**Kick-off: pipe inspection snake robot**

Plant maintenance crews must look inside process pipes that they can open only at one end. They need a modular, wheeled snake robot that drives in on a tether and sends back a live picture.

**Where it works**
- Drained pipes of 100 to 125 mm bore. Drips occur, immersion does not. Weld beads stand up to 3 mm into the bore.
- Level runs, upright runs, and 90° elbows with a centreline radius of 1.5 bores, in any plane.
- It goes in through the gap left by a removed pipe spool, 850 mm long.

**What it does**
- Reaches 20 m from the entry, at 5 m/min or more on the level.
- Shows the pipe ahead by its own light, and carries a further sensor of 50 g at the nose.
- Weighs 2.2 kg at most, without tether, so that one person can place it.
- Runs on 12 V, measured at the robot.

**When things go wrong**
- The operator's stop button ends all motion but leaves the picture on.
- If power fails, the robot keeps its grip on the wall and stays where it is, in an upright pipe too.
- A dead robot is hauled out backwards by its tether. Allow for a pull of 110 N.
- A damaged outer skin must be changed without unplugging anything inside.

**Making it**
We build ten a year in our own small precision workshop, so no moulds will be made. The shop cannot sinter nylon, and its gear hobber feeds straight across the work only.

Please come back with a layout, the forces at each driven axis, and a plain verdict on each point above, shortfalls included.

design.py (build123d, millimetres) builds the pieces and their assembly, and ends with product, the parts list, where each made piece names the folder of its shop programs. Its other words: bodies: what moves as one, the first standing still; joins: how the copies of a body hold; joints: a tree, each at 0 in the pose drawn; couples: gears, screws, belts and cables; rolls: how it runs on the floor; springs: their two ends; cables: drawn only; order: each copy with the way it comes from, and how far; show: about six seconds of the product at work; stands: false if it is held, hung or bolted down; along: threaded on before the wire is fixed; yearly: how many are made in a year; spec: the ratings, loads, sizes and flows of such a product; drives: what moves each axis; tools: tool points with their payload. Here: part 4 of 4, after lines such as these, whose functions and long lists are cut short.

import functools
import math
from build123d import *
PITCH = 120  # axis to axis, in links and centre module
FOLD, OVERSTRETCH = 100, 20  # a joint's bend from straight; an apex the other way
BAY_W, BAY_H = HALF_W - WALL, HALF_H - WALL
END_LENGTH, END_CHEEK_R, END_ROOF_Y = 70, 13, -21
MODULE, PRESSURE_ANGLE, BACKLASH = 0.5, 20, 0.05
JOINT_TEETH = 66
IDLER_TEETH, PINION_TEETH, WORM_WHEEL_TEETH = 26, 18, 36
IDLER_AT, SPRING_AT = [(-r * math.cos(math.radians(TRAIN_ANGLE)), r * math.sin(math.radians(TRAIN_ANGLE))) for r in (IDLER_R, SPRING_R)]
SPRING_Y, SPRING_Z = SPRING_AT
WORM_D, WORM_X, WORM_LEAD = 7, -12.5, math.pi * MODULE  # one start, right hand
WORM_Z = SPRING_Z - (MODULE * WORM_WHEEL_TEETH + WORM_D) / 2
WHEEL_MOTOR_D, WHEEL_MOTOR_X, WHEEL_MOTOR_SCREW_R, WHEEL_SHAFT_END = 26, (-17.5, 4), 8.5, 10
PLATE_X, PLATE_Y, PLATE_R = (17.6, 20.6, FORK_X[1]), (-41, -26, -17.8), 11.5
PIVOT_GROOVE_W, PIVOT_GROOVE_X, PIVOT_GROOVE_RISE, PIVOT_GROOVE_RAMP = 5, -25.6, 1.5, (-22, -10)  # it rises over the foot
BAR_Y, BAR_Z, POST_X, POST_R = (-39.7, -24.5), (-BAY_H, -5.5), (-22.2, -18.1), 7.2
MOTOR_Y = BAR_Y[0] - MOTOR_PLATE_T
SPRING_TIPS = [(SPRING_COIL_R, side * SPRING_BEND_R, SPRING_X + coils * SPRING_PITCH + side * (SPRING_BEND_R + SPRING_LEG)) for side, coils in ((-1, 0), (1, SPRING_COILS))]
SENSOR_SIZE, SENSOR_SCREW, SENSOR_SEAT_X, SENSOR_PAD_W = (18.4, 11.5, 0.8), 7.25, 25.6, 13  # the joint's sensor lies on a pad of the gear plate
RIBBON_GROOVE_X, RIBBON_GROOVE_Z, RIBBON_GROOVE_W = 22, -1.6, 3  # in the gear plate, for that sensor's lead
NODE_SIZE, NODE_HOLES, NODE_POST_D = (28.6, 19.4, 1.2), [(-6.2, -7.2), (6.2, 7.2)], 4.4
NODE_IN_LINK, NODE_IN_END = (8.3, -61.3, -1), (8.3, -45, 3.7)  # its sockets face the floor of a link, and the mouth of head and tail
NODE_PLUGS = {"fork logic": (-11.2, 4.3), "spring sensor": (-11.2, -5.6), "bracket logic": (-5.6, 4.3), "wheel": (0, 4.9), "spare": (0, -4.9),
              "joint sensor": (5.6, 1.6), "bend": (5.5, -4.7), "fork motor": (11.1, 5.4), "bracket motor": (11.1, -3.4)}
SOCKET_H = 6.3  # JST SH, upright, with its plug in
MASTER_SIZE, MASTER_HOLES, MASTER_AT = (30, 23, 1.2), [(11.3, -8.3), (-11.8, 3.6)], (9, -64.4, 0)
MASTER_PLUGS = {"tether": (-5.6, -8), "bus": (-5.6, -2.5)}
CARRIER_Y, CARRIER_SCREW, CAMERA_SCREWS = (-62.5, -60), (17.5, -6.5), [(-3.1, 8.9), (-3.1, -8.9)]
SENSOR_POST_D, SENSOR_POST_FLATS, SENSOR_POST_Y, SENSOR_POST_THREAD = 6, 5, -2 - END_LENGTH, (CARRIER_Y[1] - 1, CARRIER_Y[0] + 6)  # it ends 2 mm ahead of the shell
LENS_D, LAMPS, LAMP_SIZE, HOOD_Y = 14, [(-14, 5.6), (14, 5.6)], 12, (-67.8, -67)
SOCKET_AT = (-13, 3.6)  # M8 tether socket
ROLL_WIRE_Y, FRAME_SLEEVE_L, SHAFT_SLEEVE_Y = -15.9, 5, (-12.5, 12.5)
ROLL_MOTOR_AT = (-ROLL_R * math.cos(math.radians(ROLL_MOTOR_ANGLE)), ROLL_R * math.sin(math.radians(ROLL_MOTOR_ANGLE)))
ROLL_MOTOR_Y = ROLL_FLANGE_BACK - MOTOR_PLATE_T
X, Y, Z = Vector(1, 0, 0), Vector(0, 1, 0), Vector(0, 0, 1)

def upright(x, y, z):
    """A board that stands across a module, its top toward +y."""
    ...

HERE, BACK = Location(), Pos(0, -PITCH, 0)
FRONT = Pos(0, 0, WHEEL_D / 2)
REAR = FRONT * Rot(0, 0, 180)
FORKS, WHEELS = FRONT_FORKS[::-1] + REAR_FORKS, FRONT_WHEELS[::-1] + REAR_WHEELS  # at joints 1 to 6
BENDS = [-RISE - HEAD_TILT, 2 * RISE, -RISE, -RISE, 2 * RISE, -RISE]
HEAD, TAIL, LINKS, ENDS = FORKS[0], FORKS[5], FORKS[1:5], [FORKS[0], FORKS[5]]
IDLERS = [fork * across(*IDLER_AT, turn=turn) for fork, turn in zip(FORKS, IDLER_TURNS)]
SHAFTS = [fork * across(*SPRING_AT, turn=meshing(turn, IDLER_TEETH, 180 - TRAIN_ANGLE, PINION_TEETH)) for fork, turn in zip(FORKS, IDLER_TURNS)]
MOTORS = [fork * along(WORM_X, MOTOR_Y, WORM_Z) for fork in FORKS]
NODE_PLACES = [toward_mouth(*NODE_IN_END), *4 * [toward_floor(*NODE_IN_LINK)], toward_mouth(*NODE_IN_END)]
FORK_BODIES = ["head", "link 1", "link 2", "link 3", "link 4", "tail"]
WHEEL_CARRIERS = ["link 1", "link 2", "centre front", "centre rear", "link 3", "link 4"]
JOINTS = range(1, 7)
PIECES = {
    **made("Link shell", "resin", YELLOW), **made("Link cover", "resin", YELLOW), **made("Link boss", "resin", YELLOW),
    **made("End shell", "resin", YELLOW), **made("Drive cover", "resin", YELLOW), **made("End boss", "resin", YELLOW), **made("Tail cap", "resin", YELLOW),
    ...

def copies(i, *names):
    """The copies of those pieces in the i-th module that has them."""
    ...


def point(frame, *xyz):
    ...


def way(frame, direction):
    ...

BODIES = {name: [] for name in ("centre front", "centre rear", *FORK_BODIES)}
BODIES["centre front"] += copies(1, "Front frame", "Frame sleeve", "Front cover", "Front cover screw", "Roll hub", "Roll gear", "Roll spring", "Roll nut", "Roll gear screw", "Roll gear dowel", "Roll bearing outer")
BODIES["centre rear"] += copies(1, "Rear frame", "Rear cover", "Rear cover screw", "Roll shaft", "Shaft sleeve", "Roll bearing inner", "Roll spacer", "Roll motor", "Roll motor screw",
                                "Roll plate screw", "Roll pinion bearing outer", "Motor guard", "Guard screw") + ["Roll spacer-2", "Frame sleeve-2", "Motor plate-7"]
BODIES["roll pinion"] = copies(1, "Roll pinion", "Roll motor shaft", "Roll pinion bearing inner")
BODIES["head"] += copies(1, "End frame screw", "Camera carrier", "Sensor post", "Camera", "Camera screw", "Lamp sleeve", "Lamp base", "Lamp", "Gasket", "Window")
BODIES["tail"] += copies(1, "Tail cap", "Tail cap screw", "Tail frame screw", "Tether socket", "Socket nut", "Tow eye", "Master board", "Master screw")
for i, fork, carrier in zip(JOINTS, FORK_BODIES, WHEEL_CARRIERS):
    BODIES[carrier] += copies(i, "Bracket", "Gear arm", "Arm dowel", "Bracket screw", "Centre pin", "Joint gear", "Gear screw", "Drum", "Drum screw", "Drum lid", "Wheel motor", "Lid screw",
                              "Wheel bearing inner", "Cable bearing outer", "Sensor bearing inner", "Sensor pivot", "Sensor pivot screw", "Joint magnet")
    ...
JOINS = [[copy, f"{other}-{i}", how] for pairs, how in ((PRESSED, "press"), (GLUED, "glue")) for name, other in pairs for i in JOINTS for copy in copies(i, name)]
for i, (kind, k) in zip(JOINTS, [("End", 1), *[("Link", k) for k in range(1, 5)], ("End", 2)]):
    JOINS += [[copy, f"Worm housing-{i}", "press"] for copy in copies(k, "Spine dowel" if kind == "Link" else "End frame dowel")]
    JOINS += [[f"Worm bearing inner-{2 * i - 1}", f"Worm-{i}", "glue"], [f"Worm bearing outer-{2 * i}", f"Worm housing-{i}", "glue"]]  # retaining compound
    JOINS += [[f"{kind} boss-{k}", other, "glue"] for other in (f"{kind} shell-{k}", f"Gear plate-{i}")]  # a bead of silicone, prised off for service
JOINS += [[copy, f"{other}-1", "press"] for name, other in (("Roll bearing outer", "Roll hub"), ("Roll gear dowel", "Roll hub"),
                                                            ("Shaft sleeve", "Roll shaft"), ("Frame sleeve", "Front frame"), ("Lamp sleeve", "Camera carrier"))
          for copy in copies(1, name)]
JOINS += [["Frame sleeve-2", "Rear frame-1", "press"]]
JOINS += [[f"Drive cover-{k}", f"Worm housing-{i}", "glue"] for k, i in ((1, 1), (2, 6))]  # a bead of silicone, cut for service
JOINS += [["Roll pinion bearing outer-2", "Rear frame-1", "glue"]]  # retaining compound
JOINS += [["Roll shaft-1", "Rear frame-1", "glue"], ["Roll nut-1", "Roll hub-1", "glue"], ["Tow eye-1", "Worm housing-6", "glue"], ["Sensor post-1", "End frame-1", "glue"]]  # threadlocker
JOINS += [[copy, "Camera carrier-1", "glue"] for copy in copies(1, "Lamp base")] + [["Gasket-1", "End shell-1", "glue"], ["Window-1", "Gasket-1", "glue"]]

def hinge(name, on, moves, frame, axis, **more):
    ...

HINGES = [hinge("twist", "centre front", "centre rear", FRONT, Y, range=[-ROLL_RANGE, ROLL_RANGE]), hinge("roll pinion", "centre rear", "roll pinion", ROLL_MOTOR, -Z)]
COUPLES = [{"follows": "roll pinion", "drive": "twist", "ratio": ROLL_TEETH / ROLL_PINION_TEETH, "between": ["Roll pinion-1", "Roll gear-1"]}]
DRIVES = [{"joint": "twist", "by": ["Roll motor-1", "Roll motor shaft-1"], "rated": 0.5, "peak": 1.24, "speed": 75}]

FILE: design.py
for i in (3, 2, 1, 4, 5, 6):
    fork, carrier, bend = FORK_BODIES[i - 1], WHEEL_CARRIERS[i - 1], BENDS[i - 1]
    HINGES += [hinge(f"J{i}", carrier, fork, FORKS[i - 1], X, range=[-(OVERSTRETCH if i in (2, 5) else FOLD) - bend, FOLD - bend]),
               hinge(f"wheel {i}", carrier, f"wheel {i}", WHEELS[i - 1], X), hinge(f"idler {i}", fork, f"idler {i}", IDLERS[i - 1], Z),
               hinge(f"spring shaft {i}", fork, f"spring shaft {i}", SHAFTS[i - 1], Z), hinge(f"worm {i}", fork, f"worm {i}", MOTORS[i - 1], Z)]
    COUPLES += [{"follows": f"idler {i}", "drive": f"J{i}", "ratio": JOINT_TEETH / IDLER_TEETH, "between": copies(i, "Idler", "Joint gear")},
                {"follows": f"spring shaft {i}", "drive": f"idler {i}", "ratio": -IDLER_TEETH / PINION_TEETH, "between": copies(i, "Pinion shaft", "Idler")},
                {"follows": f"worm {i}", "drive": f"spring shaft {i}", "ratio": -WORM_WHEEL_TEETH, "between": copies(i, "Worm", "Worm wheel")}]
    # A bend joint has its spring's torque times 66 / 18, less 11 % in two meshes and the idler's pin: 0.28 N m at 48 degrees rated, and 0.48 at 83, where the clutch slips.
    # For that the worm, 28 % efficient at worst, asks 0.028 and 0.048 N m of the motor, either way.
    # Its brake is the self-locking worm. This holds it through the spring, which gives a degree at the joint for 0.08 N m
    DRIVES += [{"joint": f"J{i}", "by": copies(i, "Bend motor", "Bend motor shaft"), "rated": 0.9, "peak": 1.55, "speed": 4, "brake": True},
               {"joint": f"wheel {i}", "by": copies(i, "Wheel motor", "Wheel motor shaft"), "rated": 0.1, "peak": 0.18, "speed": 264}]


# ---------------------------------------------------------------- order of assembly
def steps(frame, *rows):
    """Rows of (copies or group, the way they come from in that frame, travel), or (copies, moves from their place outward)."""
    def step(what, direction=None, travel=None, more=None):
        if isinstance(direction, list):
            return {"put": what, "path": [[v * leg.length for v in way(frame, leg)] for leg in direction]}
        return {"put": what} | ({"from": way(frame, direction), "travel": travel} if travel else {}) | (more or {})

    return [step(*row) for row in rows]


def group(name, frame, *rows):
    return [{"group": name, "steps": steps(frame, *rows)}]


def rings(i, name, k=0):
    return [copies(i, f"{name} {part}")[k] for part in ("inner", "outer")]


def wheel_unit(i):
    """The wheel on its bracket, and that on its tongue. The bus is laid in the drum's chamber, and the plugs are passed through the cable bearing, before the bracket goes on."""
    c, frame = functools.partial(copies, i), WHEELS[i - 1]
    return (group(f"rim {i}", frame, (c("Rim"),), (rings(i, "Wheel bearing"), -X, 8), (rings(i, "Wheel bearing", 1), X, 10), *[([t], X, 18) for t in c("Tread")])
            + group(f"wheel motor {i}", frame, (c("Wheel motor", "Wheel motor shaft"),), (c("Drum lid"), X, 10), (c("Lid screw"), X, 8), (c("Wheel hub"), X, 6), (c("Hub set screw"), Z, 4))
            + group(f"gear arm {i}", frame, (c("Gear arm"),), (c("Joint gear"), X, 6), (c("Gear screw"), -X, 12))
            + group(f"bracket {i}", frame, (c("Bracket"),), (rings(i, "Cable bearing"), -X, 6))
            + group(f"wheel unit {i}", frame, (c("Drum"),), ([f"@rim {i}"], X, 18), ([f"@wheel motor {i}"], X, 30), (c("Coupling"), X, 6),
                    ([f"@bracket {i}"], -X, 45), (c("Drum screw"), -X, 8), ([f"@gear arm {i}"], X, 10), (c("Arm dowel"), -Z, 10), (c("Bracket screw")[:3], Z, 24))
            + steps(frame, ([f"@wheel unit {i}"], -Y, 32), (c("Centre pin"), Z, 24), (c("Bracket screw")[3:], Z, 24)))


def bend_drive(i):
    c, own, frame = functools.partial(copies, i), functools.partial(copies, 1 + i // 6 if i in (1, 6) else i - 1), FORKS[i - 1]
    screwed = {"lead": math.pi * MODULE * WORM_WHEEL_TEETH * WORM_D / MODULE, "at": point(frame, 0, *SPRING_AT)}  # the worm wheel's teeth slide in along their slant
    if i in (1, 6):
        dowels, node_side = own("End frame dowel"), -Y
        last = [(own("End frame"), -Y, 6), (copies(1, "End frame screw" if i == 1 else "Tow eye"), -Y, 14)]
    else:
        dowels, node_side, last = own("Spine dowel"), -Z, [(own("Spine"), -Y, 6), (own("Spine screw"), -Y, 13)]
    return (group(f"worm {i}", frame, (c("Worm"),), (rings(i, "Worm bearing"), -Y, 4))
            + group(f"bend motor {i}", frame, (c("Bend motor", "Bend motor shaft"),), (c("Motor plate"), Y, 12), (c("Bend motor screw"), Y, 5))
            + group(f"clutch {i}", frame, (c("Spring hub"),), (c("Hub bush"), X, 12), (c("Worm wheel"), -X, 12), (c("Clutch washer"), -X, 8), (c("Clutch spring"), -X, 8), (c("Clutch nut"), -X, 8),
                    (c("Spring magnet"), -X, 5))
            + group(f"pinion {i}", frame, (c("Pinion shaft"),), (c("Spring flange"), -X, 15))
            + group(f"gear plate {i}", frame, (c("Gear plate"),), (rings(i, "Sensor bearing"), -X, 6), (rings(i, "Pinion bearing"), -X, 5), (c("Idler"), -X, 6), (c("Idler pin"), -X, 13))
            + group(f"bend drive {i}", frame, (c("Worm housing"),), (c("Plate dowel"), X, 5), (c("Pivot dowel"), -X, 5), (dowels, -Y, 5), (rings(i, "Hub bearing"), X, 6),
                    (rings(i, "Worm bearing", 1), -Y, 17), ([f"@worm {i}"], -Y, 17), ([f"@bend motor {i}"], -Y, 12), (c("Motor plate screw"), -Y, 8),
                    ([f"@clutch {i}"], X, 14, screwed), (c("Torsion spring"), X, 22), ([f"@pinion {i}"], X, 24), ([f"@gear plate {i}"], X, 10), (c("Gear plate screw"), X, 10),
                    (c("Spring sensor"), -X, 4), (c("Spring sensor screw"), -X, 6), *last, (c("Node board"), node_side, 18), (c("Node screw"), node_side, 8)))


def frame_joint(i):
    """A bend drive goes on its wheel unit, and gets both pivots and its sensor. The plugs are passed through the cable pivot as it goes in,
    the leads are laid in its open groove, and the node is plugged up in the open."""
    c = functools.partial(copies, i)
    return (bend_drive(i) + steps(FORKS[i - 1], ([f"@bend drive {i}"], -Y, 38), (c("Cable pivot"), -X, 10), (c("Cable pivot screw"), -X, 10), (c("Pivot sleeve"), -X, 8),
                                  (c("Sensor pivot"), X, 12), (c("Sensor pivot screw"), X, 15), (c("Joint magnet"), X, 8), (c("Joint sensor"), X, 5), (c("Joint sensor screw"), X, 9))
            + ([] if i in (1, 6) else wheel_unit(i - 1 if i < 4 else i + 1)))


def cheeks(i, boss):
    return [(boss, X, 8), (copies(i, "Pivot cap"), -X, 4), (copies(i, "Pivot cap screw"), -X, 7)]


def link_skin(i):
    """The shell rises over the finished frame, and comes off again, with every axle and plug in its place."""
    own = functools.partial(copies, i - 1)
    return steps(FORKS[i - 1], (own("Link shell"), -Z, 36), (own("Link floor screw"), -Z, 8), *cheeks(i, own("Link boss")),
                 (own("Link cover"), Z, 18), (own("Flank screw"), X, 8), (own("Cheek screw"), -X, 8), (own("Belly screw"), -Z, 24), (own("Port cap"), Z, 8), (own("Port screw"), Z, 8))


def end_skin(i):
    """The shell slides over the finished frame, in the head over the focused camera too. In the tail the master's lead hangs out of the mouth, and is plugged in at the cap."""
    own, one, frame = functools.partial(copies, 1 + i // 6), functools.partial(copies, 1), FORKS[i - 1]
    if i == 1:
        before = (group("camera", frame, (one("Camera carrier"),), (one("Lamp sleeve"), Y, 5), (one("Camera"), Y, 10), (one("Camera screw"), -Y, 6), *[([f"Lamp base-{k}", f"Lamp-{k}"], -Y, 8) for k in (1, 2)])
                  + steps(frame, (["@camera"], -Y, 16), (one("Sensor post"), -Y, 14)))
        mouth = [(one("Gasket"), -Y, 5), (one("Window"), -Y, 5)]
    else:
        before = group("tail cap", frame, (one("Tail cap"),), (one("Tether socket"), -Y, 10), (one("Socket nut"), Y, 8), (one("Master board"), Y, 8), (one("Master screw"), Y, 7))
        mouth = [(["@tail cap"], -Y, 18), (one("Tail cap screw"), -Y, 15), (one("Tail frame screw"), -Y, 15)]
    return before + steps(frame, (own("Drive cover"), -Z, 32), (own("End shell"), -Y, 82), (own("End floor screw"), -Z, 8), *cheeks(i, own("End boss")), *mouth)


# The bus between the halves is threaded once the roll shaft is tight: through the shaft and the rear frame, then through the loose front frame. Each slit sleeve goes in after it.
first = functools.partial(copies, 1)
ORDER = (group("roll hub", FRONT, (first("Roll hub"),), (first("Roll gear dowel"), -Y, 6), (rings(1, "Roll bearing"), -Y, 6), (["Roll spacer-1"], Y, 9), (rings(1, "Roll bearing", 1), Y, 6),
               (first("Roll gear"), Y, 7), (first("Roll spring"), Y, 5), (first("Roll nut"), Y, 4))
         + group("roll motor", REAR, (first("Roll motor", "Roll motor shaft"),), (["Motor plate-7"], Y, 12), (first("Roll motor screw"), Y, 5))
         + steps(REAR, (first("Rear frame"),), (["Roll spacer-2"], Y, 5), (["@roll hub"], [2.5 * X, 14 * Y]), (first("Roll shaft"), Y, 24),
                 (first("Shaft sleeve"), Y, 25), (["Frame sleeve-2"], -X, 6), (rings(1, "Roll pinion bearing"), -Y, 4), (["@roll motor"], -Y, 12), (first("Roll plate screw"), -Y, 6),
                 (first("Roll pinion"), Y, 15), (rings(1, "Roll pinion bearing", 1), Y, 6))
         + group("centre front", FRONT, (first("Front frame"),), (["Frame sleeve-1"], -X, 6))
         + steps(REAR, (["@centre front"], Y, 12), (first("Roll gear screw"), Y, 20), (first("Front cover"), Z, 30), (first("Front cover screw"), Y, 14),
                 (first("Rear cover"), Z, 30), (first("Rear cover screw"), -Y, 12))
         + wheel_unit(3) + wheel_unit(4) + steps(REAR, (first("Motor guard"), -X, 18), (first("Guard screw"), -X, 20))
         + [step for i in (3, 2, 1, 4, 5, 6) for step in frame_joint(i)]
         + [step for i in (2, 3, 5, 4) for step in link_skin(i)] + end_skin(1) + end_skin(6))

# ---------------------------------------------------------------- wiring
# The tether is 20 m of six twisted pairs, 0.14 mm2, round an aramid member, which is spliced into the tow eye and leaves the plug slack.
# Both rails come from floating supplies in the operator's box. The master measures each, and the box makes up the tether's drop by that reading.
# Motor rail: 12 V at the master, 2.4 A at most (twelve motors at their limits; the twist runs only while the wheels stand); 4.2 V are lost on the way, and the box gives up to 17 V.
# It has three poles out and three back, and a 3 A fuse and a relay on the master.
# The box's stop button cuts it, and so does the master when the signal is lost: the relay then shorts the rail, and the wheel motors brake through the bridges' diodes.
# Logic rail: 12.3 V at the master, 0.45 A, on a pair of its own that loses 2.4 V; fused on the master. It feeds the 3.3 V regulators, and the camera and both lamps with 11.9 V.
# RS485 and the camera's balanced video have a twisted pair each, from the head to the receivers in the box.
# The bus runs from node to node as two bundles of PTFE wires, AWG 32, UL 10064, 0.4 across: five for the motor rail (red, "motor"), and seven for the three pairs and a return (blue, "logic").
# Each has a plug of its own, 6 and 8 long, which no other socket takes. At the master both end in one plug of twelve poles.
# Each node drives, with an H bridge each, the wheel motor in its fork (0.2 A peak; "wheel", with the encoder) and its bend motor (0.2 A peak; "bend").
# The node of link 3 drives the roll motor too (0.43 A peak; "spare", with the encoder). It counts from the stop lugs, which it seeks at 0.15 A, and again after the clutch has slipped.
# Each node reads its "joint sensor" and its "spring sensor" on an analogue input. The worms need no brake output. JST SH plugs bear 1 A a pole.
# All leads are made up with their plugs, which pass the hollow pivots and the roll shaft end on. At each bend joint every lead lies in a loose loop in the drum's chamber.
# Each group of wires is drawn as one round lead, without the 30 mm of slack at its plugs
WIRE_D, SENSOR_LEAD_D, CAMERA_LEAD_D, BUNDLE_D = 0.4, 0.9, 1, 1.2  # one wire, or a flat ribbon; three; four; five to seven
CROSSING_Y, OVER_PLUGS_Y, TONGUE_LANE_X, GROOVE_LANE_X = -44.6, -56.2, -13.2, -26.45
RISING_AT, FALLING_Y = (-4.5, -48.5), -70.5  # where leads pass the node of a link: beside the spine's foot, and behind the motor
LOOP_LAYERS_X, LOOP_R = (-19.15, WHEEL_MOTOR_X[0] - BUNDLE_D / 2), 9.3
LANES = {"wheel": (-1.5, 1, 1), "blue": (-0.5, -1, 1), "red": (0.5, 1, 0), "spare": (1.5, -1, 0)}  # place in the pivot's groove; way round the drum's chamber, and layer in it


def cable(d, colour, corners):
    """A lead through corners (body, point), bent to a little over three diameters."""
    points = [Vector(p) for _, p in corners]
    legs = [b - a for a, b in zip(points, points[1:])]
    through = [(corners[0][0], points[0], legs[0])]
    for (body, _), corner, before, after in zip(corners[1:], points[1:], legs, legs[1:]):
        reach = 3.02 * d * math.tan(math.radians(before.get_angle(after)) / 2)
        if reach > 0.05:
            through += [(body, corner - before.normalized() * reach, before), (body, corner + after.normalized() * reach, after)]
    through.append((corners[-1][0], points[-1], legs[-1]))
    return {"d": d, "finish": f"{colour} plastic", "through": [[body, point(HERE, *p), way(HERE, leg)] for body, p, leg in through]}


def in_fork(i, *corners):
    return [(FORK_BODIES[i - 1], point(FORKS[i - 1], *c)) for c in corners]


def in_wheel(i, *corners):
    return [(WHEEL_CARRIERS[i - 1], point(WHEELS[i - 1], *c)) for c in corners]


def from_plug(i, name, d=BUNDLE_D, pole=0.0):
    """Out of a node's socket, as far as a lead of that diameter needs to turn."""
    (u, v), top = NODE_PLUGS[name], NODE_SIZE[2] + SOCKET_H
    return in_fork(i, *[point(NODE_PLACES[i - 1], u, v + pole, top + rise) for rise in (0, 3 * d + 0.1)])


def plug_level(d):
    """The z at which a lead of that diameter runs under the plugs of a link."""
    return NODE_IN_LINK[2] - NODE_SIZE[2] - SOCKET_H - 3 * d - 0.1


def across_bay(i, z):
    """Over the camera's back, or up beside the spine's foot and over the motor, to the cable pivot's groove."""
    if i in (1, 6):
        beside = 0.7 - BAY_W
        return in_fork(i, (-9, OVER_PLUGS_Y, 8 + z / 2), (beside, OVER_PLUGS_Y, z), (beside, CROSSING_Y + 1, z), (GROOVE_LANE_X, BAR_Y[0] - 0.5, z))
    return in_fork(i, (*RISING_AT, plug_level(BUNDLE_D)), (*RISING_AT, z / 4), (WORM_X, CROSSING_Y, z / 4), (GROOVE_LANE_X, CROSSING_Y, z))


def through_pivot(i, name, lead):
    """From a node along the cable pivot's groove, through its journal, and in a loop round the drum's chamber as far as the slot."""
    place, side, layer = LANES[lead]
    z, x, (high, low) = place * BUNDLE_D, LOOP_LAYERS_X[layer], PIVOT_GROOVE_RAMP
    start, end = 165 + side * BENDS[i - 1], 30  # degrees from the slot
    count = math.ceil((start - end) / 40)
    angles = [math.radians(start + (end - start) * (k + 1) / count) for k in range(count)]
    return (from_plug(i, name) + across_bay(i, z + PIVOT_GROOVE_RISE)
            + in_fork(i, (GROOVE_LANE_X, high, z + PIVOT_GROOVE_RISE), (GROOVE_LANE_X, low, z), (GROOVE_LANE_X, 0, z), (x, 0, z), (x, -4.4, z - 4.4 * side), (x, -9, z - 2.5 * side), (x, -9, 2.5 * side))
            + in_wheel(i, *[(x, LOOP_R * math.cos(a), side * LOOP_R * math.sin(a)) for a in angles]))


def into_bracket(i, lead):
    """Out through the drum's slot."""
    _, side, layer = LANES[lead]
    return in_wheel(i, (LOOP_LAYERS_X[layer], LOOP_R, side * BUNDLE_D), (LOOP_LAYERS_X[layer], 15.5, side * BUNDLE_D / 2))


def bus(i, side, colour, kind):
    """From node i across its joint, to the tongue of the next module."""
    return through_pivot(i, f"fork {kind}", colour) + into_bracket(i, colour) + in_wheel(i, (TONGUE_LANE_X, 21.5, side * BUNDLE_D / 2))


def bus_cables(side, colour, kind):
    z, plug = side * BUNDLE_D / 2, f"bracket {kind}"
    spans = [bus(i, side, colour, kind) + in_fork(j, (TONGUE_LANE_X, FALLING_Y + z, z), (TONGUE_LANE_X, FALLING_Y + z, plug_level(BUNDLE_D))) + from_plug(j, plug)[::-1]
             for i, j in ((1, 2), (2, 3), (5, 4), (6, 5))]
    front, rear = [bus(i, side, colour, kind) + in_wheel(i, (TONGUE_LANE_X, PITCH / 2 + ROLL_WIRE_Y, z), (0, PITCH / 2 + ROLL_WIRE_Y, z)) for i in (3, 4)]
    (tx, ty, tz), (bx, by, bz) = [point(upright(*MASTER_AT), u - 3 * side, v, MASTER_SIZE[2] + SOCKET_H) for u, v in MASTER_PLUGS.values()]
    level, (sx, sz) = ty + 3.7, SOCKET_AT
    tether = in_fork(6, (sx, 8.2 - END_LENGTH, sz + z), (sx, level, sz + z), (tx, level, tz), (tx, ty, tz))
    master = in_fork(6, (bx, by, bz), (bx, level, bz), (sx - 4 + 2 * z, level, 5.5), (sx - 4 + 2 * z, OVER_PLUGS_Y, -2.2)) + from_plug(6, plug)[::-1]  # a loop, to draw the cap out by
    return [cable(BUNDLE_D, colour, corners) for corners in (*spans, front + rear[::-1], tether, master)]


def module_cables(i):
    end, fine_y, fine_z = i in (1, 6), OVER_PLUGS_Y + 2.4, plug_level(WIRE_D)
    sensor_back, spring_back = SENSOR_SEAT_X + SENSOR_SIZE[2] + WIRE_D / 2, POST_X[0] - SENSOR_SIZE[2] - SENSOR_LEAD_D / 2
    groove, lane, drop = RIBBON_GROOVE_X + 0.5, PLATE_X[1] + 1, -SENSOR_PAD_W / 2 - 0.5
    ribbon = [(lane, fine_y, -5), (lane, SPRING_Y, -5)] if end else [(lane, RISING_AT[1], fine_z)]
    ribbon += [(groove, PLATE_Y[1] - 2, RIBBON_GROOVE_Z), (groove, drop, RIBBON_GROOVE_Z), (sensor_back, drop, RIBBON_GROOVE_Z), (sensor_back, -4, RIBBON_GROOVE_Z)]
    spring = ([(spring_back, OVER_PLUGS_Y + 1.4, -1.5)] if end else
              [(*RISING_AT, plug_level(SENSOR_LEAD_D)), (*RISING_AT, -1.5), (WORM_X, CROSSING_Y, -1.5), (spring_back, CROSSING_Y, -1.5)])
    leads = [cable(BUNDLE_D, "grey", through_pivot(i, "wheel", "wheel")),
             cable(WIRE_D, "white", from_plug(i, "joint sensor", WIRE_D) + in_fork(i, *ribbon)),
             cable(SENSOR_LEAD_D, "white", from_plug(i, "spring sensor", SENSOR_LEAD_D) + in_fork(i, *spring, (spring_back, SPRING_Y, SPRING_Z - 3.7)))]
    for side, colour in ((-1, "black"), (1, "red")):  # to the tags: along the corners of the motor's can, or round its end
        x, z, tag_x, tag_y, y = WORM_X + 5.2 * side, WORM_Z - 4.3 * side, WORM_X + 4 * side, MOTOR_Y - 24.6, fine_y + side / 4
        if end:
            down = [(x, y, -1.5)] if side < 0 else [(WORM_X + 6.6, y, -1.5), (WORM_X + 6.6, y, z)]
            corners = [*down, (x, y - 4 * (side > 0), z), (x, tag_y, z), (tag_x, tag_y, WORM_Z - 0.9 * side)]
        else:
            corners = [(WORM_X + 8, tag_y - 2 + side / 4, fine_z), (tag_x, tag_y - 2 + side / 4, WORM_Z), (tag_x, tag_y - 0.2, WORM_Z)]
        leads.append(cable(WIRE_D, colour, from_plug(i, "bend", WIRE_D, side / 2) + in_fork(i, *corners)))
    return leads


def lamp_wires(side, colour):
    start = from_plug(1, "bracket logic", WIRE_D, side / 2 - 2.5)
    return [cable(WIRE_D, colour, start + in_fork(1, (x + side * WIRE_D, OVER_PLUGS_Y + 2, z), (x + side * WIRE_D, CARRIER_Y[0], z))) for x, z in LAMPS]


CABLES = bus_cables(1, "red", "motor") + bus_cables(-1, "blue", "logic") + [lead for i in JOINTS for lead in module_cables(i)] + [
    cable(BUNDLE_D, "grey", through_pivot(4, "spare", "spare") + into_bracket(4, "spare") + in_wheel(4, (ROLL_MOTOR_AT[0] + 3.5, PITCH / 2 + ROLL_MOTOR_Y - 26.5, ROLL_MOTOR_AT[1] - 4.6))),
    cable(CAMERA_LEAD_D, "black", from_plug(1, "bracket logic", CAMERA_LEAD_D, 2) + in_fork(1, (15, OVER_PLUGS_Y + 0.6, 10), (15, CARRIER_Y[1] + 2.7, 3.6), (5.5, CARRIER_Y[1] + 2.7, 3.6))),
    *lamp_wires(-1, "black"), *lamp_wires(1, "red")]


def opened(angle):
    return {f"J{i}": -2 * angle if i in (2, 5) else angle for i in JOINTS}


SHOW = [{"light": True, "move": {"roll": 100}, "seconds": 1}, {"move": opened(30) | {"roll": 150}, "seconds": 1.3}, {"move": {"J1": -10, "J6": 5}, "seconds": 0.8},
        {"move": opened(0) | {"roll": 200}, "seconds": 1.3}, {"move": {"twist": 15}, "seconds": 0.7}, {"move": {"twist": 0, "roll": 280}, "seconds": 0.9}]
product = {
    "name": "Modular pipe inspection robot",
    "yearly": 10,
    "pieces": PIECES,
    "bodies": BODIES,
    "joins": JOINS,
    "joints": HINGES,
    "couples": COUPLES,
    "drives": DRIVES,
    "tools": [{"on": "Sensor post-1", "at": point(HEAD, CARRIER_SCREW[0], SENSOR_POST_Y, CARRIER_SCREW[1]), "payload_kg": 0.05}],
    "rolls": {"along": [0, -1, 0], "wheels": [[f"wheel {i}", *copies(i, "Tread")] for i in (1, 3, 4, 6)]},
    "stands": False,  # held by the pipe: its wheels run in one line, and outside it lies on its side
    # One leg of each spring is hooked in the hub, the other in the pinion shaft's flange; it is drawn unwound
    "springs": [{"copy": f"Torsion spring-{i}", "from": [f"spring shaft {i}", point(SHAFTS[i - 1], *SPRING_TIPS[0])], "to": [f"spring shaft {i}", point(SHAFTS[i - 1], *SPRING_TIPS[1])]} for i in JOINTS],
    "cables": CABLES,
    "order": ORDER,
    "show": SHOW,
    "spec": {"grams": 1750, "volts": 12,
             "loads": [{"on": "Tow eye-1", "newtons": 110, "way": [0, 1, 0]}]},  # hauled out dead over a weld bead, against its full clamp and its weight
}
